Owners of small boats need to haul them from the water onto a trailer and hold them there. They need a hand crank winch with a hook on its line, bolted to the trailer's post. One person works it, often with wet hands. It is for hauling only, never for lifting.

A light boat should come in quickly. A heavy one must come in without great effort, and the load must stay put if the hand lets go while winding. The winch lives outdoors in rain and road spray, and gets fresh grease about once a year.

The post's plate has holes for three M10 bolts: a pair 60 mm apart, and a single one on the centreline 120 mm ahead of them. On some posts the single hole is only 80 mm ahead. The hook must close over a bow eye of 12 mm bar.

We expect to sell 50,000 a year. The maker is a general metal goods firm with welding, moulding, machining and press shops and a plating line. Its suppliers offer castings, forgings, laser cutting, gear cutting, sintering, heat treatment, springs, rope, webbing and standard hardware.

| Target or limit | Value |
|---|---|
| Pull, line nearly all out | 8 kN at least |
| Pull, line nearly all wound in | 3 kN at least |
| Hand force at 8 kN | 120 N at most |
| Crank turns per metre of line, light load | 45 at most |
| Reach of the hook | 6 m at least |
| Radius swept by the crank | 260 mm at most |
| Height above the plate, crank aside | 190 mm at most |
| Thumb force to set or free the holding device | 20 N at most |
| Mass | 6 kg at most |
| Factory cost | 25 euros at most |

**Design reasoning**

**What the pull asks of the line**

I rate the winch at 8.8 kN with the line nearly out, a tenth above the brief. The line can be webbing or wire rope. For 6 m of reach the drum needs about 6.5 m of webbing. At 2 mm thick on a 28 mm barrel, that builds up to a radius of 66 mm. The torque that gives 8 kN on the first turn then gives only about 1.8 kN on the last, against the 3 kN asked.

Wire rope packs tighter. I take 8 m of 5 mm galvanised 7x19, which breaks at 17.7 kN. A 4 mm rope of the same grade would break at about 11 kN, too close to the pull. A 6 mm rope on a barrel enlarged in proportion raises the drum torque by a fifth.

With a 28 mm barrel the first layer runs at 16.5 mm radius, so the drum torque is 8,800 × 0.0165 = 145 N m. Nine turns fit between the flanges. Eight metres make six layers, the last at 38.5 mm.

**Why one ratio is not enough**

At 45 turns per metre, the first layer allows a ratio of at most 4.7:1. The longest crank that sweeps 260 mm has its grip at about 246 mm. With 80% efficiency, 8 kN then takes 144 N, over the limit of 120 N. So there are two speeds.

An 8:1 single pair is no help: beside a 12-tooth pinion of module 2.75, its wheel would be about 270 mm across and break the height limit. I use two stages:

- **Fast:** the crank sits on the middle shaft, whose 12 teeth drive 50 on the drum, 4.2:1.
- **Slow:** the crank sits on the front shaft, whose 12 teeth drive 24 on the middle shaft, 8.3:1 in all.

A sliding gear would change speed without tools, but it adds parts and cost. Here the user moves the crank to the other shaft with a spanner, while the ratchet holds the load. The crank's radius is 218 mm.

**Gears from sheet**

The drum pinion's teeth carry 145 / 0.06875 = 2.1 kN. Module 2.75 over a 9 mm face gives about 285 MPa at the pinion's root (Lewis, factor 0.3). Wheels machined from solid steel would need gear cutting. The cost aim decides for blanked plates in stacks: three of 3 mm for each wheel, five of 4 mm for each pinion. Both pinions use the same plate.

The drum pinion must reach from the middle gear across to the drum gear, which sets its 20 mm length. The pinion plates are case-hardened 16MnCr5. The wheels are C45, hardened to 42 HRC. A profile shift of 0.3 keeps the 12 teeth from being undercut. The drum gear is cut small, because the rope draws the drum toward the pinion by its play. Five 26 mm windows take about 0.19 kg out of it.

**A drum that the nut cannot pinch**

The hub is thick S355 tube, turned to 25 mm at both ends. The flanges seat on the shoulders of the 28 mm barrel and are welded there. Five 6 mm rivets at 28 mm radius hold the gear, each carrying about 1 kN. Their heads are countersunk on the rope's side.

The hub turns on a C45 sleeve, which an M10 bolt clamps between the walls. The sleeve is 0.8 mm longer than the hub, so tightening the nut leaves the drum free. The sleeve's waist holds grease, refilled through a 3 mm hole in the hub.

The rope's tail passes out through the near flange, round under a bolted keeper and back in. Three turns left on the barrel, at a friction of 0.1, cut 8.8 kN to about 1.3 kN at the tail. The far flange steps 4 mm away from the gear and clears the pinion and, by 1.5 mm, its retaining ring.

**One channel carries every axis**

Separate side plates would need aligning on a base. One 4 mm S355 channel has both walls in one piece, and its bush seats are reamed in line. A stay ties the walls at the front. Rope led out between the front shaft and the pawl shaft would bend the pawl shaft in a pull, and the 17 mm thick hook fits that gap of 17.7 mm. An 8 mm peg, welded into the near wall, leaves less than 5 mm on either side of it. So the hook stows over the top, and the forward mounting bolt stays within a spanner's reach below the peg. The rope leaves the first layer 111.5 mm above the plate, so the rear bolts share 8,800 × 111.5 / 135 = 7.3 kN of tension. An 11 mm hole takes the far single bolt, and a slot takes the near one.

The middle shaft sees 2.25 kN from the drum gear. At its inner ring groove, 12 mm across, that bends it to about 230 MPa, so both gear shafts are 42CrMo4. They run in oiled sintered bushes.

**Holding the load**

A pawl on the drum gear would take 2.1 kN. On the front pinion it takes half that, and one tooth is only 1 mm of rope on the first layer. The tooth's push draws the pawl in.

One spring always presses the pawl into the teeth. Lifted by 42 degrees to its stop pin, the pawl is held free by a bought M8 ball plunger in the wall. An automatic brake would also control paying out; I left it out for cost.

**Crank and hook**

Someone will try the full pull in fast speed, which takes about 200 N. The crank parts must bear that, but only the arm's plain bending is shown: 200 × 218 / 484 = 90 MPa, against 355. The arm's twist, and the spindle's M8 thread under 200 × 55 = 11 N m and its preload, must still be calculated. The arm is 22 × 6 mm S355 with an offset, so that it passes over the end of the other shaft. The grip is moulded polypropylene on a headed spindle. Its 28 mm collar is meant to keep a wet hand from sliding off, which users must try. The hook is forged from 42CrMo4, with a sprung latch.

**Protection and bought parts**

Most steel pieces get 8 µm of zinc, and the hardened gear plates and pawl are baked after plating. Whether that coat lasts in rain and road spray isn't shown; a salt spray test must decide between it and a thicker one. Bushes stay oiled, and the springs are stainless. Rope, ferrule, bolts, nuts, rings, rivets, pins and plunger are bought in standard sizes.

**Order of assembly**

1. Weld the guard peg into the frame, ream the bush seats and plate both. Press the near bushes, far bushes and the spring's grooved pin into the frame.
2. Hold each gear stack in place, push its shaft through from the far side and fit the rings.
3. Fit the stop pin, pawl and stay. Stake the lever on the pawl shaft, pass it through, then fit the plunger and spring.
4. Weld, plate and rivet the drum. Clamp the rope's tail, insert the greased sleeve, lower the drum into mesh and bolt the axle.
5. Fit the latch to the hook, swage the rope's eye, and add the crank and the warning label.

**Check against the brief**

| Target | Verdict |
|---|---|
| 8 kN, line out | Met by calculation for the gearing: 120 N gives 120 × 0.218 × 8.33 × 0.75 / 0.0165 = 9.9 kN on the first layer. The keeper's hold on the tail needs a pull test |
| 3 kN, line in | Missed with loose turns: at 66 mm radius they leave 2.2 kN. Met only if wound neatly: 145 / 0.0385 = 3.8 kN. A sprung roller must hold the turns within 145 / 3 = 48 mm; its place between the flanges and its spring are still to be worked out, and the result tested |
| 120 N hand force | To be tested: about 107 N at 8.8 kN, if the second gear stage lowers the efficiency only from 80% to 75% |
| 45 turns per metre | Met: 40 at worst, on the first layer |
| 6 m reach | Met: about 7 m with five turns left |
| 260 mm sweep | Met: 232 mm |
| 190 mm height | Met: 170 mm, at the far flange |
| 20 N thumb force | To be tested: about 14 N estimated with the ball plunger; the catch that replaces it must be tested too |
| 6 kg | To be weighed again: 5.4 kg as modelled, which leaves 0.6 kg for the roller and the changes below |
| 25 euros | Not costed, which must be done before tools are ordered. Blanked gear plates, a shared pinion plate and a moved crank serve it; the changes below add to it |
| Load stays put | Missed as drawn, since fast cranking may throw the pawl free and leave the load to the hand; a hand-set catch must cure that. Also to be tested, above all when the hand lets go with the pawl on top of a tooth |
| Post's bolts | Met for both positions of the single hole: the pair is 60 mm apart, the front hole 120 mm ahead, and the slot takes a bolt 38 to 82 mm ahead |
| 12 mm bow eye | Met: the latch shuts behind bar of up to about 14 mm |

**Weak spots**

- The rope breaks at 2.0 times the rated pull, and at less where it bends round the small barrel. The factor of 4 to 5 usual for lifting is not reached, so the label must forbid lifting. A break test round the barrel must show whether it needs to be thicker.
- 200 N on the crank in slow speed can put about 16.5 kN on the rope. A slipping clutch between the front shaft and its pinion must cap that above 8.8 kN, yet below what the rope bears round the barrel; its room there, and its scatter when wet or greasy, are still to be checked.
- With the pawl free, only the hand on the crank holds the load. A weatherproof label on the far wall, behind the middle shaft, says so, and allows a loaded line to be let out in slow speed only, where 8.8 kN pushes the grip back with at most 145 / 8.3 / 0.218 = 80 N.
- Cranking faster than roughly 140 rpm may throw the pawl into its free position; this is to be tested. A catch that only a hand can set must replace the ball plunger, so that a thrown pawl drops back and one person can still walk the hook out. How it holds the pawl, and lets go at under 20 N, is still to be worked out.
- The 19 mm under the front shaft stay open for the spanner on the forward mounting bolt. The hook can still be led through there, and a pull would then bend that shaft. It also fits the 17.3 mm between the stay and the pawl shaft, and a pull from under the stay would bend the stay. So the label also shows the rope's way over the top.
- The rear mounting bolts lie under the drum and the forward one partly under the front shaft, so they need an open spanner.

**Snapping rope, spinning crank**

The model that follows has no roller, slipping clutch or hand-set catch yet. All three hold up its release: the roller for the 3 kN, the other two because they guard people. The label isn't drawn.

design.py (build123d, millimetres) builds the pieces and their assembly, and ends with product, the parts list, where each made piece names the folder of its shop programs. Its other words: bodies: what moves as one, the first standing still; joins: how the copies of a body hold; joints: a tree, each at 0 in the pose drawn; stops: copies that meet at the end of a range; couples: gears, screws, belts and cables; followers: pushed along until they touch; springs: their two ends; cables: drawn only; order: each copy with the way it comes from, and how far; show: about six seconds of the product at work; stands: false if it is held, hung or bolted down; mounted: what a wall, door or bench holds; set: formed after fitting; slack: loose by nature, but captive; in_place: wound, tied or threaded where it sits; yearly: how many are made in a year; spec: the ratings, loads, sizes and flows of such a product. Part 1 of 2:

FILE: design.py
"""Two-speed hand crank winch, 900 kg, with wire rope and hook.

Near is the lever's side (y = 0), far is the crank's, front is the hook's end.
Pieces on a cross axis are built along z, which points to the near side.
"""
from math import acos, ceil, cos, degrees, pi, radians, sin, tan

from build123d import *


def polar(r, angle, centre=(0, 0)):
    return centre[0] + r * cos(radians(angle)), centre[1] + r * sin(radians(angle))


# Gears: 4.2:1 with the crank on the middle shaft, 8.3:1 when it is moved to the front shaft
MODULE, PRESSURE_ANGLE, BACKLASH, ROOT_ROUND = 2.75, 20, 0.5, 1.3
PINION_TEETH, PINION_SHIFT = 12, 0.3
MID_TEETH, MID_SHIFT = 24, 0.2
DRUM_TEETH, DRUM_SHIFT = 50, -0.4  # cut small, since the rope draws the drum toward the pinion by its play
PLATE_T, PLATES, PINION_T, PINION_PLATES = 3, 3, 4, 5  # wheels and pinions are stacks of plates, whose seams don't meet
DRUM_CENTRES, DRUM_LINE = MODULE * (DRUM_TEETH + PINION_TEETH) / 2, -37
FRONT_CENTRES, FRONT_LINE = 50.75, -17

# Cross axes (x, z)
AXLE = (13, 95)
MID = polar(DRUM_CENTRES, DRUM_LINE, AXLE)
FRONT = polar(FRONT_CENTRES, FRONT_LINE, MID)
PIVOT = (145, 53)
STAY = (121, 66)
GUARD = (137.5, 41.3)  # a peg that keeps the hook from passing between the front shaft and the pawl's
ANCHOR = (107.5, 10)  # the spring's hole, just above the bend
PAWL_STOP = (150.5, 42)

# Frame
LENGTH, WIDTH, WALL, BEND_R = 155, 98, 4, 4
INSIDE = WIDTH - 2 * WALL
REAR_H, SLOPE, LIP_H, TOP_R = 109, 15, 9, 11
AXLE_HOLE, STAY_HOLE, PIVOT_PLAY = 10.2, 6.2, 0.2
MOUNT_D, MOUNT_SPAN = 11, 60  # for M10 mounting bolts
MOUNT_HOLES = [(140, WIDTH / 2), (20, (WIDTH - MOUNT_SPAN) / 2), (20, (WIDTH + MOUNT_SPAN) / 2)]
MOUNT_SLOT_X, MOUNT_SLOT_L = 80, 55  # a socket reaches its front end between drum and stay
STAY_D, STAY_BORE = 10, 7
GUARD_D, GUARD_L = 8, 68  # it ends short of the front pinion's clip

# Drum
NEAR_D, FAR_D, FLANGE_T, FLANGE_BEND_R = 144, 150, 2.5, 6
NEAR_RIM_Y, DISH, DISH_D = 6.5, 7, 110
NEAR_FLAT_Y = NEAR_RIM_Y + DISH
GEAR_Y, STEP, STEP_D = 64.5, 4, (108, 124)
HUB_D, HUB_BORE, HUB_HOLE, HUB_FLOAT = 25, 16, 25.2, 0.4
BARREL_D, BARREL_Y = 28, (NEAR_FLAT_Y + FLANGE_T, GEAR_Y - FLANGE_T)  # the flanges seat on its shoulders
SLEEVE_D, SLEEVE_BORE = 15.8, 10.5
WAIST_D, SLEEVE_LAND, WAIST_RAMP = 15, 13, 2  # the sleeve's waist is packed with grease
GREASE_HOLE, GREASE_Y = 3, 77.5  # through the hub into the waist
ROPE_HOLE_D, ROPE_HOLE_R, ROPE_HOLE_ANGLES = 17, 32, (62, 152)
RIVETS, RIVET_D, RIVET_R, RIVET_HOLE, RIVET_SINK = 5, 6, 28, 6.2, 9.2  # countersunk on the rope's side
WINDOW_D, WINDOW_R = 26, 42
# Middle lines (r, z) of the two flanges, whose flat middles lie on z = 0
FLANGE_MID = FLANGE_T / 2
NEAR_FORM = [(HUB_HOLE / 2, FLANGE_MID), (DISH_D / 2, FLANGE_MID), (NEAR_D / 2 + 0.5, FLANGE_MID + DISH)]
FAR_FORM = [(HUB_HOLE / 2, FLANGE_MID), (STEP_D[0] / 2, FLANGE_MID), (STEP_D[1] / 2, FLANGE_MID + STEP), (FAR_D / 2, FLANGE_MID + STEP)]

# Rope: four tight layers, then slack turns; runs are (angle, radius, y) about the drum's axis
ROPE_D, ROPE_LAY, LAYERS, LAYER_PITCH, TURNS, WELD_LEG = 5, 42, 4, 4.4, 9, 2.5
PACK_Y = (sum(BARREL_Y) - TURNS * ROPE_D) / 2
FIRST_LAYER_R = (BARREL_D + ROPE_D) / 2
TOP_LAYER_R = FIRST_LAYER_R + (LAYERS - 1) * LAYER_PITCH
SLACK_TURNS = [(290, 28, 53), (250, 39, 55), (180, 48, 54), (90, 53, 53), (0, 53, 52), (-90, 42, 49), (-180, 52, 48),
               (-270, 63, 51), (-360, 61, 48), (-450, 50, 48), (-540, 60, 55), (-630, 64, 55), (-720, 63, 55),
               (-810, 58, 44), (-900, 60, 28), (-990, 64, 20), (-1080, 66, 18), (-1170, 65, 18), (-1290, 64, 17)]
TAIL = [(146, 31, 21), (149, 32, 15.5), (163, 35, 10.8), (186, 39, 10.8), (210, 39, 11), (250, 37, 11), (290, 35, 11),
        (325, 34, 11), (360, 33, 11), (397, 32, 10.8), (414, 30, 11.4), (425, 29, 16), (428, 29, 21)]
TAIL_END = [(68, 35, 21), (65, 35, 16), (54, 36, 11.1), (40, 38, 10.7), (20, 39, 10.9), (0, 41, 11), (-35, 43, 11)]
TAIL_TIP = [(155, 27, 16.4), (158, 27.5, 14), (163, 28, 11)]
# The soft eye: each leg runs (back, sideways, up) from the hook's ring, and passes over the stay and the pawl's shaft
LOOP_R, LOOP_ANGLE, LOOP_DIP, EYE_SAG = 7.2, 195, 20, 7.4
FERRULE_AT, FERRULE_L, FERRULE_WALL = 45, 18, 2.1  # EN 13411-3 size 5, drawn as it is before pressing

# The keeper bridges the rope's tail, on two clinch studs whose heads lie flush in the near flange
KEEPER_T, KEEPER_W, KEEPER_L, KEEPER_CORNER, KEEPER_BEND_R, KEEPER_PINCH = 1.5, 22, 37, 4, 2.25, 0.6
KEEPER_R, KEEPER_ANGLE, KEEPER_SPAN, KEEPER_HOLE, KEEPER_KNEE, KEEPER_CREST = 35, 290, 26, 5.5, 6, 2.3
KEEPER_TOP = ROPE_D - KEEPER_PINCH + KEEPER_T / 2
KEEPER_HALF = [(KEEPER_CREST, KEEPER_TOP), (KEEPER_KNEE, KEEPER_T / 2), (KEEPER_L / 2, KEEPER_T / 2)]
KEEPER_LINE = [*[(-x, z) for x, z in reversed(KEEPER_HALF)], *KEEPER_HALF]
STUD_D, STUD_L, STUD_R = 5, 8, [KEEPER_R + side * KEEPER_SPAN / 2 for side in (-1, 1)]

# Shafts, bushes and DIN 6799 clips
SHAFT_D, SEAT_D, SEAT_AF, RUN_PLAY, KEY_PLAY, PRESS = 12, 16, 13, 0.15, 0.1, 0.07
MID_END_Y, FRONT_END_Y, FRONT_JOURNAL, FRONT_SHOULDER_Y = -3, -1.5, 10, 7
BUSH_IN, BUSH_FLANGE, BUSH_LEAD, END_FLOAT = 1, 1.5, 0.3, 0.2
FAR_BUSH_D, FAR_FLANGE_D = 20, 24
# The boss round the middle bearing is the bush's own flange, as the wall must slide out of its die
MID_BUSH_D, MID_FLANGE_D, MID_FACE_D, MID_FLANGE_H, MID_RIM_H = 16, 26, 21, 4, 2
FRONT_BUSH_D, FRONT_FLANGE_D = 14, 17
CLIP_GROOVE, CLIP_T, CLIP_D, GROOVE_W, CLIP_LAND, SEAT_LEAD = 12, 1.3, 23, 1.35, 2.5, 4
STACK_ROOM = PINION_PLATES * PINION_T + 0.5  # for the scatter of the plates' thickness
SEAT_END_Y = WIDTH - WALL - BUSH_IN - END_FLOAT
MID_PINION_Y = SEAT_END_Y - PLATES * PLATE_T
OUTER_CLIP_Y = WIDTH + BUSH_FLANGE + END_FLOAT
CRANK_Y, CRANK_AF, CRANK_SEAT_L, SHAFT_TIP_Y, SHAFT_THREAD = 103.5, 10, 5.5, 124, 10
RELIEF_D, RELIEF_W = 8, 2.5
SHAFT_FLATS = [(SEAT_AF, WIDTH / 2, SEAT_END_Y), (CRANK_AF, CRANK_Y, CRANK_Y + CRANK_SEAT_L)]

# Ratchet: the spring always presses the pawl into the front pinion; lifted to its stop, a ball plunger holds it free
PAWL_T, PAWL_ROD_D, PAWL_AF, PAWL_JOURNAL = 6, 10, 8, 8
PAWL_GAP = 0.3
PAWL_Y, PAWL_CLIP_Y = WIDTH - WALL - PAWL_GAP, WIDTH + 0.1
PAWL_GROOVE, PAWL_GROOVE_W, PAWL_CLIP_T, PAWL_CLIP_D, PAWL_END_Y = 6, 0.8, 0.7, 12, 101
PAWL_LIFT, PAWL_FREE = 20, 42  # over a tooth; against the stop
# Corners (x, y, radius) about the pivot. At rest the chin under the nose lies on a tooth. A load turns the pinion 10 degrees back onto
# the flat face above the first corner, which draws the pawl in; the hollow belly lets the tip fall as soon as a tooth has run back
# from under it
PAWL_OUTLINE = [(-8.7, -8.3, 0.6), (-5.5, -6.7, 4), (-0.5, -7.3, 7), (6.5, -5.8, 6), (8.1, -1.8, 1), (13.6, -2.9, 1.5), (13, 2, 4), (9.5, 6.5, 10),
                (8, 19, 20), (11.5, 32.5, 4), (2, 32.5, 4), (0.5, 22, 12), (-12, 13.5, 30), (-22.5, 0, 2.5), (-14, -4.1, 3), (-9.5, -4.4, 0.6)]
# Plunger GN 615 in the far wall. While the pawl clicks, the ball stands clear in a drilled cone; at the stop it drops into a hole
PLUNGER_D, PLUNGER_L, BALL_D, BALL_STROKE, BALL_REACH = 8, 16, 4.5, 1.5, 1
DETENT_R, DETENT_ANGLE, DETENT_HOLE, DETENT_DEPTH, CONE_D, CONE_ANGLE = 12.5, 132, 3.4, 1.5, 9, 142
PLUNGER, PLUNGER_Y = polar(DETENT_R, DETENT_ANGLE, PIVOT), PAWL_Y - BALL_REACH + BALL_STROKE
PAWL_PITS = [(polar(DETENT_R, CONE_ANGLE), CONE_D, 0.1), (polar(DETENT_R, DETENT_ANGLE + PAWL_FREE), DETENT_HOLE, DETENT_DEPTH)]
DRILL_POINT = tan(radians(31)) / 2  # depth to diameter
PIN_D, PIN_L, NECK_D, NECK_W, NECK_AT = 4, 14, 2.8, 1.4, 11.5  # DIN 1469: the pawl's stop and the spring's anchor
LEVER_T, LEVER_Y, LEVER_TILT, LEVER_AF, STAKE_D, STAKE_H, TONGUE_H = 2, -6.5, -11, 7, 10.5, 1, 2.5
LEVER_L, LEVER_TOP, ARM_W, TAIL_W, TAIL_DROP = 63, 10, 8, 24, 15
PAD_W, PAD_OUT, PAD_R, PAD_KNEE = 21, 14, 10, 13.5
PAD_LINE = [(LEVER_TOP, LEVER_T / 2), (PAD_KNEE, LEVER_T / 2), (PAD_KNEE, PAD_OUT)]
# (diameter, y) along the pawl's shaft
PAWL_ROD_OUTLINE = [(PAWL_ROD_D, LEVER_Y - LEVER_T - TONGUE_H), (PAWL_ROD_D, PAWL_Y - END_FLOAT), (PAWL_JOURNAL, PAWL_Y - END_FLOAT),
                    (PAWL_JOURNAL, PAWL_CLIP_Y), (PAWL_GROOVE, PAWL_CLIP_Y), (PAWL_GROOVE, PAWL_CLIP_Y + PAWL_GROOVE_W),
                    (PAWL_JOURNAL, PAWL_CLIP_Y + PAWL_GROOVE_W), (PAWL_JOURNAL, PAWL_END_Y - 0.5), (PAWL_JOURNAL - 1, PAWL_END_Y)]
PAWL_ROD_FLATS = [(LEVER_AF, LEVER_Y - 10, LEVER_Y), (PAWL_AF, PAWL_Y - PAWL_T, PAWL_Y)]
# The spring's hook stays in the rear notch of the lever's slot, which is deepened to keep it
NOTCH, SLOT_TOP, SLOT_HUMP, SLOT_V = (-9, -10), -7.6, -9.3, -12.8
# Its lower loop hangs on a pin in the wall's hole; the coiler forms no long leg
SPRING_WIRE, SPRING_D, SPRING_COILS = 1.2, 10, 14.25
SPRING_FREE = 36

# Holes of the two walls: (centre, diameter)
NEAR_HOLES = [(AXLE, AXLE_HOLE), (MID, MID_BUSH_D), (FRONT, FRONT_BUSH_D), (STAY, STAY_HOLE),
              (PIVOT, PAWL_ROD_D + PIVOT_PLAY), (ANCHOR, PIN_D), (GUARD, GUARD_D)]
FAR_HOLES = [(AXLE, AXLE_HOLE), (MID, FAR_BUSH_D), (FRONT, FAR_BUSH_D), (STAY, STAY_HOLE), (PIVOT, PAWL_JOURNAL + PIVOT_PLAY),
             (PAWL_STOP, PIN_D), (PLUNGER, PLUNGER_D)]

# Crank
ARM_T, CRANK_W, CRANK_R, CRANK_END, CRANK_BEND_R = 6, 22, 218, 14, 8
CRANK_OFFSET, CRANK_KNEES = 22.5, (19, 40)  # on either shaft the arm passes over the end of the other, and over the plunger
CRANK_LINE = [(-CRANK_END, -ARM_T / 2), (CRANK_KNEES[0], -ARM_T / 2), (CRANK_KNEES[1], -ARM_T / 2 - CRANK_OFFSET),
              (CRANK_R + CRANK_END, -ARM_T / 2 - CRANK_OFFSET)]
SPINDLE_D, SPINDLE_L, SPINDLE_HEAD, SPINDLE_HEAD_H = 12, 85, 22, 4
SOCKET_AF, SOCKET_DEPTH = 6, 4  # a key holds the spindle while its nuts are tightened
SPINDLE_THREAD, SPINDLE_THREAD_L, SPINDLE_HOLE = 8, 27, 8.4
GRIP_NUT_AF, GRIP_NUT_H, WASHER_D, WASHER_T = 13, 6.8, 24, 2
GRIP_L, COLLAR_D, COLLAR_L, BELLY_AT = 92, 28, 11, 39
GRIP_D = (22, 27, 23.5)  # at the arm, the belly and the neck
GRIP_BORE, GRIP_END_WALL, GRIP_PLAY, GRIP_DRAFT = 19.5, 3, 0.4, 0.6
GRIP_STEP = SPINDLE_L - 2 * GRIP_PLAY
GRIP_INSIDE = [(SPINDLE_HEAD / 2 + GRIP_PLAY, GRIP_L), ((SPINDLE_HEAD + GRIP_PLAY) / 2, GRIP_STEP), (GRIP_BORE / 2, GRIP_STEP),
               (GRIP_BORE / 2 - GRIP_STEP * tan(radians(GRIP_DRAFT)), GRIP_END_WALL),
               ((SPINDLE_D + GRIP_PLAY) / 2 + 0.05, GRIP_END_WALL), ((SPINDLE_D + GRIP_PLAY) / 2, 0)]

# Hook, about the middle of its eye
EYE_AT, HOOK_TURN, HOOK_LEAN = (172, 28.5, 87), 30, 50
EYE_R, EYE_WIRE = 10.5, 7.5
HOOK_SECTIONS = [((-5, -10.5), (5, -10.5), 3.5), ((-4.5, -18.5), (7, -16.5), 7.5), ((-2.5, -26.5), (11.5, -22), 11.5),
                 ((3.5, -34), (18, -29), 15), ((8.3, -43.5), (22.5, -42), 17), ((7, -52), (17.5, -58.5), 16.5),
                 ((1.5, -56.7), (7, -68), 15), ((-5.5, -57), (-6, -70), 13.5), ((-11.5, -53.5), (-17.5, -64), 11),
                 ((-16.5, -47.5), (-23.5, -55), 9), ((-20, -42.5), (-26, -46.5), 6.5), ((-23.5, -38.5), (-26, -39.5), 3)]
LATCH_PIVOT, LUG_R, LUG_H, ARBOR_D, LATCH_PIN, LUG_HOLE = (-10.5, -18.5), 4.5, 5.6, 6.4, 3, 3.3
LATCH_T, LATCH_BEND_R, LATCH_L, LATCH_IN, LATCH_BACK, LATCH_ANGLE, LATCH_OPEN = 0.8, 0.5, 25, 12, 4.7, 260, 44.5
LUG_OUTLINE = [(-17.2, -16.1, LUG_R), (-10.2, -27.4, 3), (4, -23, 1), (0, -13, 1), (-7, -12.4, 3)]  # its lower flank stops the open latch
LATCH_GRIP, CHEEK, BACK = LATCH_IN + 2 * LATCH_T, (LATCH_IN + LATCH_T) / 2, -LATCH_BACK - LATCH_T / 2
LATCH_LINE = [(LUG_R + 1, CHEEK), (BACK, CHEEK), (BACK, -CHEEK), (LUG_R + 1, -CHEEK)]
# The latch's torsion spring: its first leg lies on the hook's shank, its second in the latch
TORSION_WIRE, TORSION_R, TORSION_PITCH, TORSION_LEGS = 1, 4, 1.05, (11, 12)
TORSION_WRAP, TORSION_PRELOAD, TORSION_TURN = 1588, 42, 21
TORSION_H = TORSION_PITCH * TORSION_WRAP / 360
TORSION_TIPS = [Vector(TORSION_R, -TORSION_LEGS[0]), Vector(TORSION_R, TORSION_LEGS[1], TORSION_H).rotate(Axis.Z, TORSION_WRAP)]


def flatted(d, across):
    """A circle with two flats, which face +x and -x."""
    with BuildSketch(mode=Mode.PRIVATE) as s:
        Circle(d / 2)
        Rectangle(across, d, mode=Mode.INTERSECT)
    return s.sketch


def rounded_polygon(corners):
    with BuildSketch(mode=Mode.PRIVATE) as s:
        Polygon(*[c[:2] for c in corners], align=None)
        for x, y, r in corners:
            if r:
                fillet(s.vertices().sort_by_distance((x, y, 0))[0], r)
    return s.sketch


def gear_outline(teeth, shift):
    """Involute teeth with round roots; one tooth points along +x."""
    pitch_r, alpha = MODULE * teeth / 2, radians(PRESSURE_ANGLE)
    base_r, tip_r, root_r = pitch_r * cos(alpha), pitch_r + MODULE * (1 + shift), pitch_r - MODULE * (1.25 - shift)
    thick = MODULE * (pi / 2 + 2 * shift * tan(alpha)) - BACKLASH / 2

    def half(r):
        roll = acos(min(base_r / r, 1))
        return degrees(thick / 2 / pitch_r + tan(alpha) - alpha - tan(roll) + roll)

    foot_r, step = root_r + ROOT_ROUND, 360 / teeth
    flank = [foot_r + (tip_r - foot_r) * k / 4 for k in range(5)]
    edges = []
    for k in range(teeth):
        rise = [polar(r, k * step - half(r)) for r in flank]
        fall = [polar(r, k * step + half(r)) for r in reversed(flank)]
        root = [polar(root_r, (k + 0.5) * step), polar(foot_r, (k + 1) * step - half(foot_r))]
        points = [*rise, polar(tip_r, k * step), *fall, *root]
        edges += [Edge.make_three_point_arc(*points[i:i + 3]) for i in range(0, 12, 2)]
    return Face(Wire(edges))


def bent_section(points, t, radius):
    """A strip of thickness t along a middle line, with inside bend radii."""
    with BuildSketch(mode=Mode.PRIVATE) as s:
        with BuildLine():
            FilletPolyline(*points, radius=radius + t / 2)
        trace(line_width=t)
    return s.sketch


def tray(inset):
    """The frame's outer or inner form before its walls are trimmed."""
    with BuildPart(mode=Mode.PRIVATE) as p:
        with Locations((LENGTH / 2, WIDTH / 2, inset)):
            Box(LENGTH + 2 * (BEND_R + WALL - inset), WIDTH - 2 * inset, REAR_H + 20, align=(Align.CENTER, Align.CENTER, Align.MIN))
        fillet(p.edges() - p.edges().group_by(Axis.Z)[-1], BEND_R + WALL - inset)
    return p.part


def make_frame():
    with BuildPart() as p:
        add(tray(0))
        add(tray(WALL), mode=Mode.SUBTRACT)
        with BuildSketch(Plane.XZ) as side:
            Polygon((0, 0), (LENGTH, 0), (LENGTH, REAR_H - LENGTH * tan(radians(SLOPE))), (0, REAR_H), align=None)
            fillet(side.vertices().sort_by(Axis.Y)[-2:], TOP_R)
            with Locations((LENGTH / 2, 0)):
                Rectangle(2 * LENGTH, 2 * LIP_H)
        extrude(amount=-WIDTH, mode=Mode.INTERSECT)
        for y, holes in ((0, NEAR_HOLES), (WIDTH - WALL, FAR_HOLES)):
            with BuildSketch(Plane.XZ.offset(-y)):
                for centre, d in holes:
                    with Locations(centre):
                        Circle(d / 2)
            extrude(amount=-WALL, mode=Mode.SUBTRACT)
        with BuildSketch():
            with Locations(*MOUNT_HOLES):
                Circle(MOUNT_D / 2)
            with Locations((MOUNT_SLOT_X, WIDTH / 2)):
                SlotOverall(MOUNT_SLOT_L, MOUNT_D)
        extrude(amount=WALL, mode=Mode.SUBTRACT)
    return p.part


def make_near_flange():
    with BuildPart() as p:
        with BuildSketch(Plane.XZ):
            add(bent_section(NEAR_FORM, FLANGE_T, FLANGE_BEND_R))
            Rectangle(NEAR_D, 4 * DISH, mode=Mode.INTERSECT)  # trimmed along the axis
        revolve()
        with Locations(*[polar(ROPE_HOLE_R, a) for a in ROPE_HOLE_ANGLES]):
            Hole(ROPE_HOLE_D / 2)
        with Locations(*[polar(r, KEEPER_ANGLE) for r in STUD_R]):
            Hole(STUD_D / 2)
    return p.part


def make_far_flange():
    with BuildPart() as p:
        with BuildSketch(Plane.XZ):
            add(bent_section(FAR_FORM, FLANGE_T, FLANGE_BEND_R))
        revolve()
        with Locations((0, 0, FLANGE_T)), PolarLocations(RIVET_R, RIVETS):
            CounterSinkHole(RIVET_HOLE / 2, RIVET_SINK / 2, counter_sink_angle=90)
    return p.part

def make_drum_gear_plate():
    with BuildPart() as p:
        extrude(gear_outline(DRUM_TEETH, DRUM_SHIFT), PLATE_T)
        Hole(HUB_HOLE / 2)
        with PolarLocations(RIVET_R, RIVETS):
            Hole(RIVET_HOLE / 2)
        with PolarLocations(WINDOW_R, RIVETS, 180 / RIVETS):
            Hole(WINDOW_D / 2)
    return p.part


def make_tube(d, bore, length):
    with BuildPart() as p:
        with BuildSketch():
            Circle(d / 2)
            Circle(bore / 2, mode=Mode.SUBTRACT)
        extrude(amount=length)
    return p.part


def make_hub():
    """It lies at z = -y."""
    with BuildPart() as p:
        for d, (y0, y1) in ((HUB_D, (WALL + HUB_FLOAT, WIDTH - WALL - HUB_FLOAT)), (BARREL_D, BARREL_Y)):
            with Locations((0, 0, -(y0 + y1) / 2)):
                Cylinder(d / 2, y1 - y0)
        Hole(HUB_BORE / 2)
        with BuildSketch(Plane.YZ):
            with Locations((0, -GREASE_Y)):
                Circle(GREASE_HOLE / 2)
        extrude(amount=HUB_D, mode=Mode.SUBTRACT)
    return p.part


def make_sleeve():
    half = [(SLEEVE_BORE / 2, 0), (SLEEVE_D / 2, 0), (SLEEVE_D / 2, SLEEVE_LAND), (WAIST_D / 2, SLEEVE_LAND + WAIST_RAMP)]
    with BuildPart() as p:
        with BuildSketch(Plane.XZ):
            Polygon(*half, *[(r, INSIDE - z) for r, z in reversed(half)], align=None)
        revolve()
    return p.part


def make_stay():
    return make_tube(STAY_D, STAY_BORE, INSIDE)


def make_guard_peg():
    return make_pin(GUARD_D, GUARD_L)

def make_keyed_gear(teeth, shift, width):
    with BuildPart() as p:
        with BuildSketch():
            add(gear_outline(teeth, shift))
            add(flatted(SEAT_D, SEAT_AF + KEY_PLAY), mode=Mode.SUBTRACT)
        extrude(amount=width)
    return p.part


def make_pinion_plate():
    return make_keyed_gear(PINION_TEETH, PINION_SHIFT, PINION_T)


def make_middle_gear_plate():
    return make_keyed_gear(MID_TEETH, MID_SHIFT, PLATE_T)


def make_bush(bore, d, flange_d):
    """The flange stands on z = 0, the wall's outer face."""
    with BuildPart() as p:
        with BuildSketch(Plane.XZ):
            r, low = (d + PRESS) / 2, -WALL - BUSH_IN
            Polygon((bore / 2, low), (r - 0.5, low), (r - 0.2, low + BUSH_LEAD), (r, low + BUSH_LEAD), (r, 0), (flange_d / 2, 0),
                    (flange_d / 2, BUSH_FLANGE), (bore / 2, BUSH_FLANGE), align=None)
        revolve()
    return p.part


def make_far_bush():
    return make_bush(SEAT_D, FAR_BUSH_D, FAR_FLANGE_D)


def make_front_bush():
    return make_bush(FRONT_JOURNAL, FRONT_BUSH_D, FRONT_FLANGE_D)


def make_middle_bush():
    with BuildPart() as p:
        add(make_bush(SHAFT_D, MID_BUSH_D, MID_FACE_D))
        with BuildSketch(Plane.XZ):
            Polygon((MID_BUSH_D / 2, 0), (MID_FLANGE_D / 2, 0), (MID_FLANGE_D / 2, MID_RIM_H), (MID_FLANGE_D / 2 - 0.3, MID_RIM_H),
                    (MID_FACE_D / 2, MID_FLANGE_H), (MID_BUSH_D / 2 + 0.7, MID_FLANGE_H), (MID_BUSH_D / 2, MID_RIM_H),
                    (SHAFT_D / 2, MID_RIM_H), (SHAFT_D / 2, 0), align=None)
        revolve()
    return p.part


def shaft_outline(near_end, pinion_y):
    """(diameter, y) from the near end to the crank's thread."""
    seat, body = SEAT_D - RUN_PLAY, SHAFT_D - RUN_PLAY
    inner, thread = pinion_y - STACK_ROOM - GROOVE_W, CRANK_Y + CRANK_SEAT_L
    points = [*near_end, (body, inner - CLIP_LAND - SEAT_LEAD), (seat, inner - CLIP_LAND)]
    for y in (inner, OUTER_CLIP_Y):
        points += [(seat, y), (CLIP_GROOVE, y), (CLIP_GROOVE, y + GROOVE_W), (seat, y + GROOVE_W)]
    return points + [(seat, thread), (RELIEF_D, thread), (RELIEF_D, thread + RELIEF_W), (SHAFT_THREAD, thread + RELIEF_W),
                     (SHAFT_THREAD, SHAFT_TIP_Y - 1), (SHAFT_THREAD - 2, SHAFT_TIP_Y)]


def journal_end(d, y):
    return [(d - RUN_PLAY - 1.6, y), (d - RUN_PLAY, y + 0.8)]


MID_OUTLINE = shaft_outline(journal_end(SHAFT_D, MID_END_Y), MID_PINION_Y)
FRONT_OUTLINE = shaft_outline([*journal_end(FRONT_JOURNAL, FRONT_END_Y), (FRONT_JOURNAL - RUN_PLAY, FRONT_SHOULDER_Y),
                               (SHAFT_D - RUN_PLAY, FRONT_SHOULDER_Y + 1)], SEAT_END_Y)


def make_shaft(outline, flats):
    """Turned to its outline, with z = -y; flats: (across, from y, to y)."""
    with BuildPart() as p:
        with BuildSketch(Plane.XZ):
            Polygon((0, -outline[0][1]), *[(d / 2, -y) for d, y in outline], (0, -outline[-1][1]), align=None)
        revolve()
        for across, y0, y1 in flats:
            with Locations(*[(side * (across + SEAT_D) / 2, 0, -(y0 + y1) / 2) for side in (1, -1)]):
                Box(SEAT_D, SEAT_D, y1 - y0, mode=Mode.SUBTRACT)
    return p.part


def make_middle_shaft():
    return make_shaft(MID_OUTLINE, SHAFT_FLATS)


def make_front_shaft():
    return make_shaft(FRONT_OUTLINE, SHAFT_FLATS)


def make_pawl_shaft():
    with BuildPart() as p:
        add(make_shaft(PAWL_ROD_OUTLINE, PAWL_ROD_FLATS))
        with BuildSketch(Plane.XY.offset(LEVER_T - LEVER_Y)):  # the end, staked over the lever
            Circle(STAKE_D / 2)
        extrude(amount=STAKE_H)
    return p.part


def make_pawl():
    with BuildPart() as p:
        with BuildSketch():
            add(rounded_polygon(PAWL_OUTLINE))
            add(flatted(PAWL_ROD_D + KEY_PLAY, PAWL_AF + KEY_PLAY), rotation=90 + LEVER_TILT, mode=Mode.SUBTRACT)
        extrude(amount=PAWL_T)
        for at, d, depth in PAWL_PITS:
            with BuildSketch(Plane((*at, 0), x_dir=(1, 0, 0), z_dir=(0, -1, 0))):
                Polygon((0, -1), (d / 2, -1), (d / 2, depth), (0, depth + DRILL_POINT * d), align=None)
            revolve(axis=Axis((*at, 0), (0, 0, 1)), mode=Mode.SUBTRACT)
    return p.part


def lever_slot():
    """A shallow V with a notch at each end, one thickness wide."""
    (x, y), r = NOTCH, LEVER_T / 2
    half = [(x - r, SLOT_TOP, 0.9), (x - r, y - r, 0.99), (x + r, y - r, 0.99), (x + r, SLOT_HUMP, 0.3)]
    return rounded_polygon([*half, (0, SLOT_V, 2), *[(-x, y, r) for x, y, r in reversed(half)]])


def lever_plate():
    """The lever without its thumb pad."""
    low, half = LEVER_TOP - ARM_W, TAIL_W / 2
    with BuildSketch(mode=Mode.PRIVATE) as s:
        add(rounded_polygon([(half, LEVER_TOP, 3), (-LEVER_L, LEVER_TOP, 0), (-LEVER_L, low, 6), (-half, low, 3),
                             (-half, -TAIL_DROP, 2), (half, -TAIL_DROP, 2)]))
        add(flatted(PAWL_ROD_D + KEY_PLAY, LEVER_AF + KEY_PLAY), rotation=90, mode=Mode.SUBTRACT)
        add(lever_slot(), mode=Mode.SUBTRACT)
    return s.sketch


def make_lever():
    with BuildPart() as p:
        extrude(lever_plate(), LEVER_T, dir=(0, 0, 1))
        with BuildSketch(Plane.YZ.offset(-LEVER_L)):  # the thumb pad, bent out from the top edge
            add(bent_section(PAD_LINE, LEVER_T, LEVER_T))
        extrude(amount=PAD_W)
        fillet(p.edges().filter_by(Axis.Y).group_by(Axis.Z)[-1], PAD_R)
    return p.part


def make_crank_arm():
    """The hub lies on z = 0 and the arm runs up +y, offset to -z."""
    with BuildPart() as p:
        with BuildSketch(Plane.YZ):
            add(bent_section(CRANK_LINE, ARM_T, CRANK_BEND_R))
        extrude(amount=CRANK_W / 2, both=True)
        with BuildSketch():
            with Locations((0, CRANK_R / 2)):
                RectangleRounded(CRANK_W, CRANK_R + 2 * CRANK_END, CRANK_W / 2 - 1)
            add(flatted(SEAT_D, CRANK_AF + KEY_PLAY), mode=Mode.SUBTRACT)
            with Locations((0, CRANK_R)):
                Circle(SPINDLE_HOLE / 2, mode=Mode.SUBTRACT)
        extrude(amount=-CRANK_OFFSET - ARM_T, mode=Mode.INTERSECT)
    return p.part


def make_grip():
    neck = GRIP_L - COLLAR_L
    with BuildPart() as p:
        with BuildSketch(Plane.XZ) as s:
            Polygon((GRIP_D[0] / 2, 0.3), (GRIP_D[1] / 2, BELLY_AT), (GRIP_D[2] / 2, neck), (COLLAR_D / 2, neck + 0.5),
                    (COLLAR_D / 2, GRIP_L - 0.3), *GRIP_INSIDE, align=None)
            fillet(s.vertices().group_by(Axis.X)[-1], 1.5)
        revolve()
    return p.part


def make_spindle():
    """Its shoulder stands on z = 0."""
    r, thread, top = SPINDLE_D / 2, SPINDLE_THREAD / 2, SPINDLE_L + SPINDLE_HEAD_H
    with BuildPart() as p:
        with BuildSketch(Plane.XZ) as s:
            Polygon((0, -SPINDLE_THREAD_L), (thread - 0.8, -SPINDLE_THREAD_L), (thread, 0.8 - SPINDLE_THREAD_L), (thread, 0),
                    (r, 0), (r, SPINDLE_L), (SPINDLE_HEAD / 2, SPINDLE_L), (SPINDLE_HEAD / 2, top), (0, top), align=None)
            fillet(s.vertices().group_by(Axis.X)[-1], 0.5)
        revolve()
        with BuildSketch(Plane.XY.offset(top)):
            RegularPolygon(SOCKET_AF / 2, 6, major_radius=False)
        extrude(amount=-SOCKET_DEPTH, mode=Mode.SUBTRACT)
    return p.part


def make_hook_forging():
    with BuildPart() as p:
        for inner, outer, thick in HOOK_SECTIONS:
            across = Vector(outer) - Vector(inner)
            with BuildSketch(Plane((Vector(inner) + Vector(outer)) / 2, x_dir=across, z_dir=across.cross(Vector(0, 0, 1)))):
                Ellipse(across.length / 2, thick / 2)
        loft()
        Torus(EYE_R, EYE_WIRE / 2, rotation=(0, 0, 90))
        extrude(rounded_polygon(LUG_OUTLINE), LUG_H, dir=(0, 0, -1), taper=6)
        with Locations(LATCH_PIVOT):  # the spring's arbor, which also keeps the latch's cheeks apart
            Cone(ARBOR_D / 2, ARBOR_D / 2 - LUG_H * tan(radians(6)), LUG_H, align=(Align.CENTER, Align.CENTER, Align.MIN))
    return p.part


def make_hook():
    with BuildPart() as p:
        add(make_hook_forging())
        with Locations(LATCH_PIVOT):
            Hole(LUG_HOLE / 2)
    return p.part


def latch_side():
    back = -LATCH_BACK - LATCH_T
    with BuildSketch(mode=Mode.PRIVATE) as s:
        add(rounded_polygon([(-LUG_R, back, 0), (LATCH_L, back, 0), (LATCH_L, -2, 1), (LATCH_L / 2, 2, 20), (-LUG_R, LUG_R + 1, 4)]))
        Circle(LATCH_PIN / 2, mode=Mode.SUBTRACT)
    return s.sketch


def make_latch():
    """A channel along +x from its pivot; the cheeks taper to the tip."""
    with BuildPart() as p:
        with BuildSketch(Plane.YZ.offset(-LUG_R)):
            add(bent_section(LATCH_LINE, LATCH_T, LATCH_BEND_R))
        extrude(amount=LATCH_L + LUG_R)
        extrude(latch_side(), LATCH_IN, both=True, mode=Mode.INTERSECT)
    return p.part


def make_keeper():
    """The hump is lower than the rope, and squeezes it."""
    with BuildPart() as p:
        with BuildSketch(Plane.XZ):
            add(bent_section(KEEPER_LINE, KEEPER_T, KEEPER_BEND_R))
        extrude(amount=KEEPER_W / 2, both=True)
        ends = p.edges().filter_by(Axis.Z).group_by(Axis.X)
        fillet(ends[0] + ends[-1], KEEPER_CORNER)
        with GridLocations(KEEPER_SPAN, 0, 2, 1):
            Hole(KEEPER_HOLE / 2)
    return p.part


def make_pawl_spring():
    return make_tube(SPRING_D, SPRING_D - 2 * SPRING_WIRE, SPRING_WAY.length)


def make_latch_spring():
    with BuildPart() as p:
        with BuildLine():
            coil = Helix(TORSION_PITCH, TORSION_H, TORSION_R)
            first = Line(TORSION_TIPS[0], coil @ 0)
            Line(coil @ 1, TORSION_TIPS[1])
        with BuildSketch(Plane(first @ 0, z_dir=first % 0)):
            Circle(TORSION_WIRE / 2)
        sweep(is_frenet=True, transition=Transition.TRANSFORMED)
    return p.part


# Bought parts
def stranded(points):
    """A rope through the points."""  # its six strands are the faces of a twisted hexagon
    path = Edge.make_spline([Vector(point) for point in points])
    steps = round(8 * path.length / ROPE_LAY)
    axis = [(path @ (k / steps), path % (k / steps)) for k in range(steps + 1)]
    places = [Plane(at, x_dir=way.cross(Vector(0, 0, 1)), z_dir=way).location * Rot(Z=45 * k) for k, (at, way) in enumerate(axis)]
    rings = [[(place * Pos(polar(ROPE_D / 2, a))).position for a in range(0, 360, 60)] for place in places]
    faces = [Face(Wire.make_polygon(rings[end])) for end in (0, -1)]
    for k in range(0, steps, 16):  # two lays at a time
        rails = [Edge.make_spline(list(rail), parameters=list(range(len(rail)))) for rail in zip(*rings[k:k + 17])]
        faces += [Face.make_surface_from_curves(a, b) for a, b in zip(rails, rails[1:] + rails[:1])]
    return Solid(Shell(faces))


def round_drum(run):
    """Points at most 30 degrees apart along a run of the rope."""
    rows = [run[0]]
    for a, b in zip(run, run[1:]):
        n = ceil(abs(b[0] - a[0]) / 30)
        rows += [Vector(a) + (Vector(b) - Vector(a)) * k / n for k in range(1, n + 1)]
    return [(*polar(r, angle), -y) for angle, r, y in rows]


def make_wire_rope():
    """Tight layers, slack turns and the laced tail."""  # the runs are not joined inside the drum
    with BuildPart() as p:
        with BuildSketch(Plane.XZ):  # the tight layers as one body
            with Locations((BARREL_D / 2, -PACK_Y)):
                layers = Rectangle(TOP_LAYER_R - BARREL_D / 2, TURNS * ROPE_D, align=(Align.MIN, Align.MAX))
            chamfer(layers.vertices().group_by(Axis.X)[0], WELD_LEG)
            with Locations(*[(TOP_LAYER_R, -PACK_Y - (k + 0.5) * ROPE_D) for k in range(TURNS)]):
                RegularPolygon(ROPE_D / 2 - 0.1, 6)
        revolve()
    tail, *runs = [stranded(round_drum(run)) for run in (TAIL, SLACK_TURNS, TAIL_END, TAIL_TIP)]
    keeper = Rot(Z=KEEPER_ANGLE) * Pos(KEEPER_R, 0, -NEAR_FLAT_Y) * make_keeper()
    return Compound([*p.solids(), *runs, *(tail - keeper).solids()])


def make_rope_eye():
    """It wraps the hook's ring at the origin; both legs sag, and run side by side along -x into the ferrule."""
    halves = []
    for side in (1, -1):
        bight = [(LOOP * Pos(x, side * y)).position for x, y in (*[polar(LOOP_R, a) for a in (147, 113, 80)], (LOOP_R + 1, 4.8))]
        legs = [(-x, -side * (ROPE_D / 2 + 0.05), -EYE_SAG) for x in range(FERRULE_AT - FERRULE_L, FERRULE_AT + FERRULE_L + 1, 9)]
        halves.append([*bight, (-18, -side * 2.6, 0.8 + 1.2 * side - EYE_SAG), *legs])
    return stranded([*reversed(halves[0]), (LOOP * Pos(-LOOP_R, 0)).position, *halves[1]])


def make_ferrule():
    with BuildPart() as p:
        with BuildSketch(Plane.YZ.offset(-FERRULE_AT)):
            SlotCenterToCenter(ROPE_D, ROPE_D + 2 * FERRULE_WALL)
            SlotCenterToCenter(ROPE_D, ROPE_D, mode=Mode.SUBTRACT)
        extrude(amount=-FERRULE_L)
    return p.part


def hexagon(across, height):
    with BuildPart(mode=Mode.PRIVATE) as p:
        with BuildSketch():
            RegularPolygon(across / 2, 6, major_radius=False)
        extrude(amount=height)
        with BuildSketch(Plane.XZ):
            r, c = across / 2, across / 10
            Polygon((0, 0), (r, 0), (r + c, 0.8 * c), (r + c, height - 0.8 * c), (r, height), (0, height), align=None)
        revolve(mode=Mode.INTERSECT)
    return p.part


def make_nut(d, across, height, collar=0):
    with BuildPart() as p:
        add(hexagon(across, height))
        if collar:
            with Locations((0, 0, height + collar / 2)):
                Cone(0.47 * across, 0.4 * across, collar)
            with Locations((0, 0, height + collar)):  # the rim, rolled over the nylon ring
                Hole(0.37 * across, 0.3)
        Hole(d / 2)
    return p.part


def make_bolt(d, length, across, height):
    with BuildPart() as p:
        add(hexagon(across, height))
        Cylinder(d / 2, length, align=(Align.CENTER, Align.CENTER, Align.MAX))
        chamfer(p.edges().sort_by(Axis.Z)[0], 0.6)
    return p.part


def make_pin(d, length, neck_at=None):
    with BuildPart() as p:
        Cylinder(d / 2, length, align=(Align.CENTER, Align.CENTER, Align.MIN))
        chamfer(p.edges().sort_by(Axis.Z)[-1], 0.6)
        if neck_at:
            with Locations((0, 0, neck_at - NECK_W / 2)):
                add(make_tube(d, NECK_D, NECK_W), mode=Mode.SUBTRACT)
    return p.part

def make_rivet(d, grip, head_d, head_h, sunk=False):
    """As set; a sunk rivet's first head lies flush at z = 0."""
    with BuildPart() as p:
        Cylinder(d / 2, grip, align=(Align.CENTER, Align.CENTER, Align.MAX))
        with BuildSketch(Plane.XZ):
            with BuildLine():
                Polyline((0, -grip - head_h), (0, -grip), (head_d / 2, -grip))
                TangentArc((0, -grip - head_h), (head_d / 2, -grip), tangent=(1, 0))
            make_face()
        revolve()
        if sunk:
            Cone(d / 2, RIVET_SINK / 2, (RIVET_SINK - d) / 2, align=(Align.CENTER, Align.CENTER, Align.MAX))
        else:
            mirror(p.part, Plane.XY.offset(-grip / 2))
    return p.part


def make_plunger():
    """Its nose stands on z = 0; the ball is caught behind it, on a spring that is not drawn."""
    with BuildPart() as p:
        Cylinder(PLUNGER_D / 2, PLUNGER_L, align=(Align.CENTER, Align.CENTER, Align.MIN))
        chamfer(p.edges().filter_by(GeomType.CIRCLE), 0.7)
        with BuildSketch(Plane.XZ):
            with Locations((0, (BALL_D - BALL_STROKE) / 2)):
                SlotCenterToCenter(BALL_STROKE, BALL_D + 0.1, rotation=90)
            split(bisect_by=Plane.YZ)
        revolve(mode=Mode.SUBTRACT)
        with Locations((0, 0, PLUNGER_L)):
            Box(PLUNGER_D, 1.2, 3, mode=Mode.SUBTRACT)
    return p.part


def make_clip(groove, d, t):
    with BuildPart() as p:
        add(make_tube(d, groove, t))
        with BuildSketch():
            gap = 0.42 * groove
            Polygon((-gap, 0), (-gap, -groove / 2), (-d / 3, -d / 2), (d / 3, -d / 2), (gap, -groove / 2), (gap, 0), align=None)
        extrude(amount=t, mode=Mode.SUBTRACT)
    return p.part


def on(axis, y, turn=0):
    """A place on a cross axis, with the piece's z toward the near side."""
    return Location((axis[0], y, axis[1]), (90, 0, turn))


def outward(axis, y, turn=0):
    """The same with the piece's z toward the far side."""
    return Location((axis[0], y, axis[1]), (-90, 0, turn))

# Each gear is turned so that its teeth meet the gaps of its driver
DRUM_TURN = DRUM_LINE + (180 + (DRUM_LINE + 180) % (360 / PINION_TEETH) * PINION_TEETH) / DRUM_TEETH
FRONT_TURN = FRONT_LINE + 180 + (180 + FRONT_LINE % (360 / MID_TEETH) * MID_TEETH) / PINION_TEETH
GRIP = (MID[0], MID[1] + CRANK_R)
ARM_Y = CRANK_Y + CRANK_OFFSET
SHOULDER_Y = ARM_Y + ARM_T + GRIP_NUT_H + WASHER_T
KEEPER, *STUDS = [polar(r, KEEPER_ANGLE, AXLE) for r in (KEEPER_R, *STUD_R)]
SPRING_TO = (on(PIVOT, LEVER_Y, LEVER_TILT) * Pos(*NOTCH, LEVER_T / 2)).position
NECK = Vector(ANCHOR[0], WALL - NECK_AT, ANCHOR[1])
SPRING_FROM = NECK + (NECK - SPRING_TO).normalized() * (NECK_D + SPRING_WIRE) / 2
SPRING_WAY = SPRING_TO - SPRING_FROM
SPRING = Plane(SPRING_FROM, x_dir=SPRING_WAY.cross(Vector(0, 1, 0)), z_dir=SPRING_WAY).location
HOOK = Pos(EYE_AT) * Rot(Z=HOOK_TURN) * Rot(X=90 - HOOK_LEAN)
LATCH = HOOK * Pos(LATCH_PIVOT) * Rot(Z=LATCH_ANGLE)
TORSION = HOOK * Pos(*LATCH_PIVOT, TORSION_WIRE / 2 + 0.1) * Rot(Z=TORSION_TURN)
RING = Plane(HOOK * Rot(Z=LOOP_ANGLE) * Pos(EYE_R, 0))
LEAD = Vector(-cos(radians(LOOP_DIP)), 0, -sin(radians(LOOP_DIP)))
LOOP = Plane((0, 0, 0), x_dir=LEAD, z_dir=LEAD.cross(RING.y_dir).cross(LEAD)).location
FERRULE = Pos(RING.origin) * Pos(Z=-EYE_SAG)

if __name__ == "__main__":
    drum_plate, mid_plate, pinion_plate, far_bush = make_drum_gear_plate(), make_middle_gear_plate(), make_pinion_plate(), make_far_bush()
    rivet, clip = make_rivet(RIVET_D, FLANGE_T + PLATES * PLATE_T, 10.5, 3.6, sunk=True), make_clip(CLIP_GROOVE, CLIP_D, CLIP_T)
    locknut, grip_nut = make_nut(10, 16, 8.4, 3), make_nut(SPINDLE_THREAD, GRIP_NUT_AF, GRIP_NUT_H)
    stud, keeper_nut, pin = make_pin(STUD_D, STUD_L), make_nut(STUD_D, 8, 2.5), make_pin(PIN_D, PIN_L, NECK_AT)
    assembly = Compound(children=[
        Location() * make_frame(),  # Frame-1
        on(MID, 0) * make_middle_bush(),  # Middle bush-1
        on(FRONT, 0) * make_front_bush(),  # Front bush-1
        *[outward(axis, WIDTH) * far_bush for axis in (MID, FRONT)],  # Far bush
        on(STAY, WIDTH - WALL) * make_stay(),  # Stay-1
        on(STAY, 0) * make_bolt(6, 110, 10, 4),  # Stay bolt-1
        outward(STAY, WIDTH) * make_nut(6, 10, 5.2, 1.8),  # Stay nut-1
        outward(GUARD, 0) * make_guard_peg(),  # Guard peg-1
        on(AXLE, WIDTH - WALL) * make_sleeve(),  # Sleeve-1
        outward(AXLE, WIDTH) * make_bolt(10, 110, 16, 6.4),  # Axle bolt-1
        on(AXLE, 0, 30) * locknut,  # Locknut-1
        on(AXLE, 0) * make_hub(),  # Hub-1
        on(AXLE, NEAR_FLAT_Y + FLANGE_T) * make_near_flange(),  # Near flange-1
        on(AXLE, GEAR_Y, DRUM_TURN) * make_far_flange(),  # Far flange-1
        *[on(AXLE, GEAR_Y + (k + 1) * PLATE_T, DRUM_TURN) * drum_plate for k in range(PLATES)],  # Drum gear plate
        *[on(AXLE, GEAR_Y - FLANGE_T, DRUM_TURN) * place * rivet for place in PolarLocations(RIVET_R, RIVETS)],  # Gear rivet
        on(KEEPER, NEAR_FLAT_Y, KEEPER_ANGLE) * make_keeper(),  # Keeper-1
        *[on(at, NEAR_FLAT_Y + FLANGE_T) * stud for at in STUDS],  # Keeper stud
        *[on(at, NEAR_FLAT_Y - KEEPER_T, KEEPER_ANGLE + 30) * keeper_nut for at in STUDS],  # Keeper nut, thread lock
        on(MID, 0) * make_middle_shaft(),  # Middle shaft-1
        *[on(MID, MID_PINION_Y - k * PINION_T) * pinion_plate for k in range(PINION_PLATES)],  # Pinion plate
        *[on(MID, SEAT_END_Y - k * PLATE_T) * mid_plate for k in range(PLATES)],  # Middle gear plate
        on(FRONT, 0, FRONT_TURN) * make_front_shaft(),  # Front shaft-1
        *[on(FRONT, SEAT_END_Y - k * PINION_T, FRONT_TURN) * pinion_plate for k in range(PINION_PLATES)],  # Pinion plate
        *[on(MID, y, 90) * clip for y in (MID_PINION_Y - STACK_ROOM, OUTER_CLIP_Y + CLIP_T)],  # Shaft clip
        *[on(FRONT, y, FRONT_TURN + 90) * clip for y in (SEAT_END_Y - STACK_ROOM, OUTER_CLIP_Y + CLIP_T)],  # Shaft clip
        on(PIVOT, 0, 90 + LEVER_TILT) * make_pawl_shaft(),  # Pawl shaft-1
        on(PIVOT, PAWL_Y) * make_pawl(),  # Pawl-1
        on(PIVOT, LEVER_Y, LEVER_TILT) * make_lever(),  # Lever-1
        outward(PIVOT, PAWL_CLIP_Y) * make_clip(PAWL_GROOVE, PAWL_CLIP_D, PAWL_CLIP_T),  # Pawl clip-1
        *[on(at, y) * pin for at, y in ((ANCHOR, WALL), (PAWL_STOP, WIDTH))],  # Grooved pin
        outward(PLUNGER, PLUNGER_Y) * make_plunger(),  # Plunger, thread lock-1
        outward(PLUNGER, PLUNGER_Y - BALL_STROKE + BALL_D / 2) * Sphere(BALL_D / 2),  # Plunger ball-1
        SPRING * make_pawl_spring(),  # Pawl spring-1
        on(MID, CRANK_Y) * make_crank_arm(),  # Crank arm-1
        outward(MID, CRANK_Y + ARM_T) * make_tube(20, 10.5, WASHER_T),  # Crank washer-1
        outward(MID, CRANK_Y + ARM_T + WASHER_T) * locknut,  # Locknut-2
        on(GRIP, ARM_Y, 30) * grip_nut,  # Grip nut, thread lock-1
        outward(GRIP, ARM_Y + ARM_T) * grip_nut,  # Grip nut, thread lock-2
        on(GRIP, SHOULDER_Y) * make_tube(WASHER_D, SPINDLE_HOLE, WASHER_T),  # Grip washer-1
        outward(GRIP, SHOULDER_Y) * make_spindle(),  # Spindle-1
        outward(GRIP, SHOULDER_Y + GRIP_PLAY) * make_grip(),  # Grip-1
        HOOK * make_hook(),  # Hook-1
        LATCH * make_latch(),  # Latch-1
        LATCH * Pos(Z=LATCH_GRIP / 2) * make_rivet(LATCH_PIN, LATCH_GRIP, 5.2, 1.2),  # Latch rivet-1
        TORSION * make_latch_spring(),  # Latch spring-1
        on(AXLE, 0) * make_wire_rope(),  # Wire rope-1
        Pos(RING.origin) * make_rope_eye(),  # Rope eye-1
        FERRULE * make_ferrule(),  # Ferrule-1
    ])


def made(name, material, finish="zinc steel", **more):
    return {name: {"folder": name.lower().replace(" ", "_"), "material": material, "finish": finish, **more}}


def copies(name, count):
    return [f"{name}-{k + 1}" for k in range(count)]


def put(names, way, travel):
    return {"put": [names] if isinstance(names, str) else names, "from": list(way), "travel": travel}


def hinge(name, axis, moves, carrier="frame", **more):
    return {"name": name, "type": "hinge", "on": carrier, "moves": moves, "at": [axis[0], 0, axis[1]], "axis": [0, -1, 0], **more}


def point(place, local):
    return list((place * Pos(local)).position)


NEAR, FAR, UP = (0, -1, 0), (0, 1, 0), (0, 0, 1)
HOOK_BACK, HOOK_UP, HOOK_FACE = Plane(HOOK).x_dir, Plane(HOOK).y_dir, Plane(HOOK).z_dir
DRUM_PLATES, MID_PLATES, GEAR_RIVETS = copies("Drum gear plate", PLATES), copies("Middle gear plate", PLATES), copies("Gear rivet", RIVETS)
MID_PINION, FRONT_PINION = copies("Pinion plate", PINION_PLATES), copies("Pinion plate", 2 * PINION_PLATES)[PINION_PLATES:]
ROPE_STUDS, ROPE_NUTS, GRIP_NUTS = copies("Keeper stud", 2), copies("Keeper nut, thread lock", 2), copies("Grip nut, thread lock", 2)
PULL = 8800  # N, on the first layer
ROPE = "galvanised wire rope 7x19, 5 mm x 8 m, grade 1960, breaks at 17.7 kN"
DETENT = "stainless ball plunger GN 615 M8 x 16, ball 4.5, stroke 1.5, 36 to 60 N, greased"
PAID_OUT, CLICK = 720, 360 // MID_TEETH
CLICK_STEPS = [(9, -PAWL_LIFT, 0.04), (13, -PAWL_LIFT, 0.015), (13, 0, 0.005), (CLICK, 0, 0.01)]  # lifted, over the tooth, dropped, seated
DRUM_TORQUE = PULL * FIRST_LAYER_R
# The rope leaves over the top of every rod, both stowed and in a pull; only the stowed lead is drawn
FALL_Y = RING.origin.Y
FALL = [["drum", [AXLE[0], FALL_Y, AXLE[1] + TOP_LAYER_R], [1, 0, 0]],
        ["frame", [46, FALL_Y, 114], [1, 0, -0.9]], ["frame", [90, FALL_Y, 80.5], [1, 0, -0.25]],
        ["hook", point(FERRULE, (-FERRULE_AT - FERRULE_L, 0)), [1, 0, 0]]]

product = {
    "name": "Two-speed hand crank trailer winch",
    "yearly": 50000,
    "pieces": {
        **made("Frame", "structural steel S355"),
        **made("Middle bush", "sintered steel", "steel"),
        **made("Front bush", "sintered steel", "steel"),
        **made("Far bush", "sintered steel", "steel"),
        **made("Stay", "mild steel S235"),
        **made("Guard peg", "mild steel S235"),
        **made("Sleeve", "steel C45"),
        **made("Hub", "structural steel S355"),
        **made("Near flange", "structural steel S355"),
        **made("Far flange", "mild steel S235"),
        **made("Drum gear plate", "steel C45"),
        **made("Keeper", "steel C45"),
        **made("Middle shaft", "alloy steel 42CrMo4"),
        **made("Front shaft", "alloy steel 42CrMo4"),
        **made("Pinion plate", "case-hardening steel 16MnCr5"),
        **made("Middle gear plate", "steel C45"),
        **made("Pawl shaft", "structural steel S355", set=True),
        **made("Pawl", "case-hardening steel 16MnCr5"),
        **made("Lever", "structural steel S355"),
        **made("Pawl spring", "stainless steel 304", "steel"),
        **made("Crank arm", "structural steel S355"),
        **made("Spindle", "bolt steel 23MnB4"),
        **made("Grip", "PP", "black plastic"),
        **made("Hook", "alloy steel 42CrMo4", "bronze"),
        **made("Latch", "steel DC01", "brass"),
        **made("Latch spring", "stainless spring steel 301", "steel", flexible=True),
        # Both long bolts are class 8.8, in the lengths of DIN 933
        "Stay bolt": {"bought": "ISO4017 M6x110", "finish": "zinc steel"},
        "Stay nut": {"bought": "ISO7040 M6"},
        "Axle bolt": {"bought": "ISO4017 M10x110", "finish": "zinc steel"},
        "Locknut": {"bought": "ISO7040 M10"},
        "Gear rivet": {"bought": "countersunk steel rivet 6 x 18", "material": "steel", "finish": "zinc steel", "set": True},
        "Keeper stud": {"bought": "STUD M5x8", "finish": "zinc steel"},
        "Keeper nut, thread lock": {"bought": "ISO4035 M5"},
        "Grooved pin": {"bought": "grooved pin with neck DIN 1469, 4 x 14", "material": "steel", "finish": "zinc steel"},
        "Plunger, thread lock": {"bought": DETENT, "material": "stainless steel", "finish": "stainless steel",
                                 "threads": [{"male": True, "d": PLUNGER_D, "pitch": 1.25, "from": [0, 0, 0], "to": [0, 0, PLUNGER_L]}]},
        "Plunger ball": {"bought": DETENT, "material": "stainless steel", "finish": "stainless steel"},
        "Crank washer": {"bought": "ISO7089 M10"},
        "Shaft clip": {"bought": "DIN6799 12", "finish": "stainless steel"},
        "Pawl clip": {"bought": "DIN6799 6", "finish": "stainless steel"},
        "Grip nut, thread lock": {"bought": "ISO4032 M8"},
        "Grip washer": {"bought": "large washer ISO 7093 M8, 24 x 2", "material": "steel", "finish": "zinc steel"},
        "Latch rivet": {"bought": "semi-tubular steel rivet DIN 6791, 3 x 16", "material": "steel", "finish": "zinc steel", "set": True},
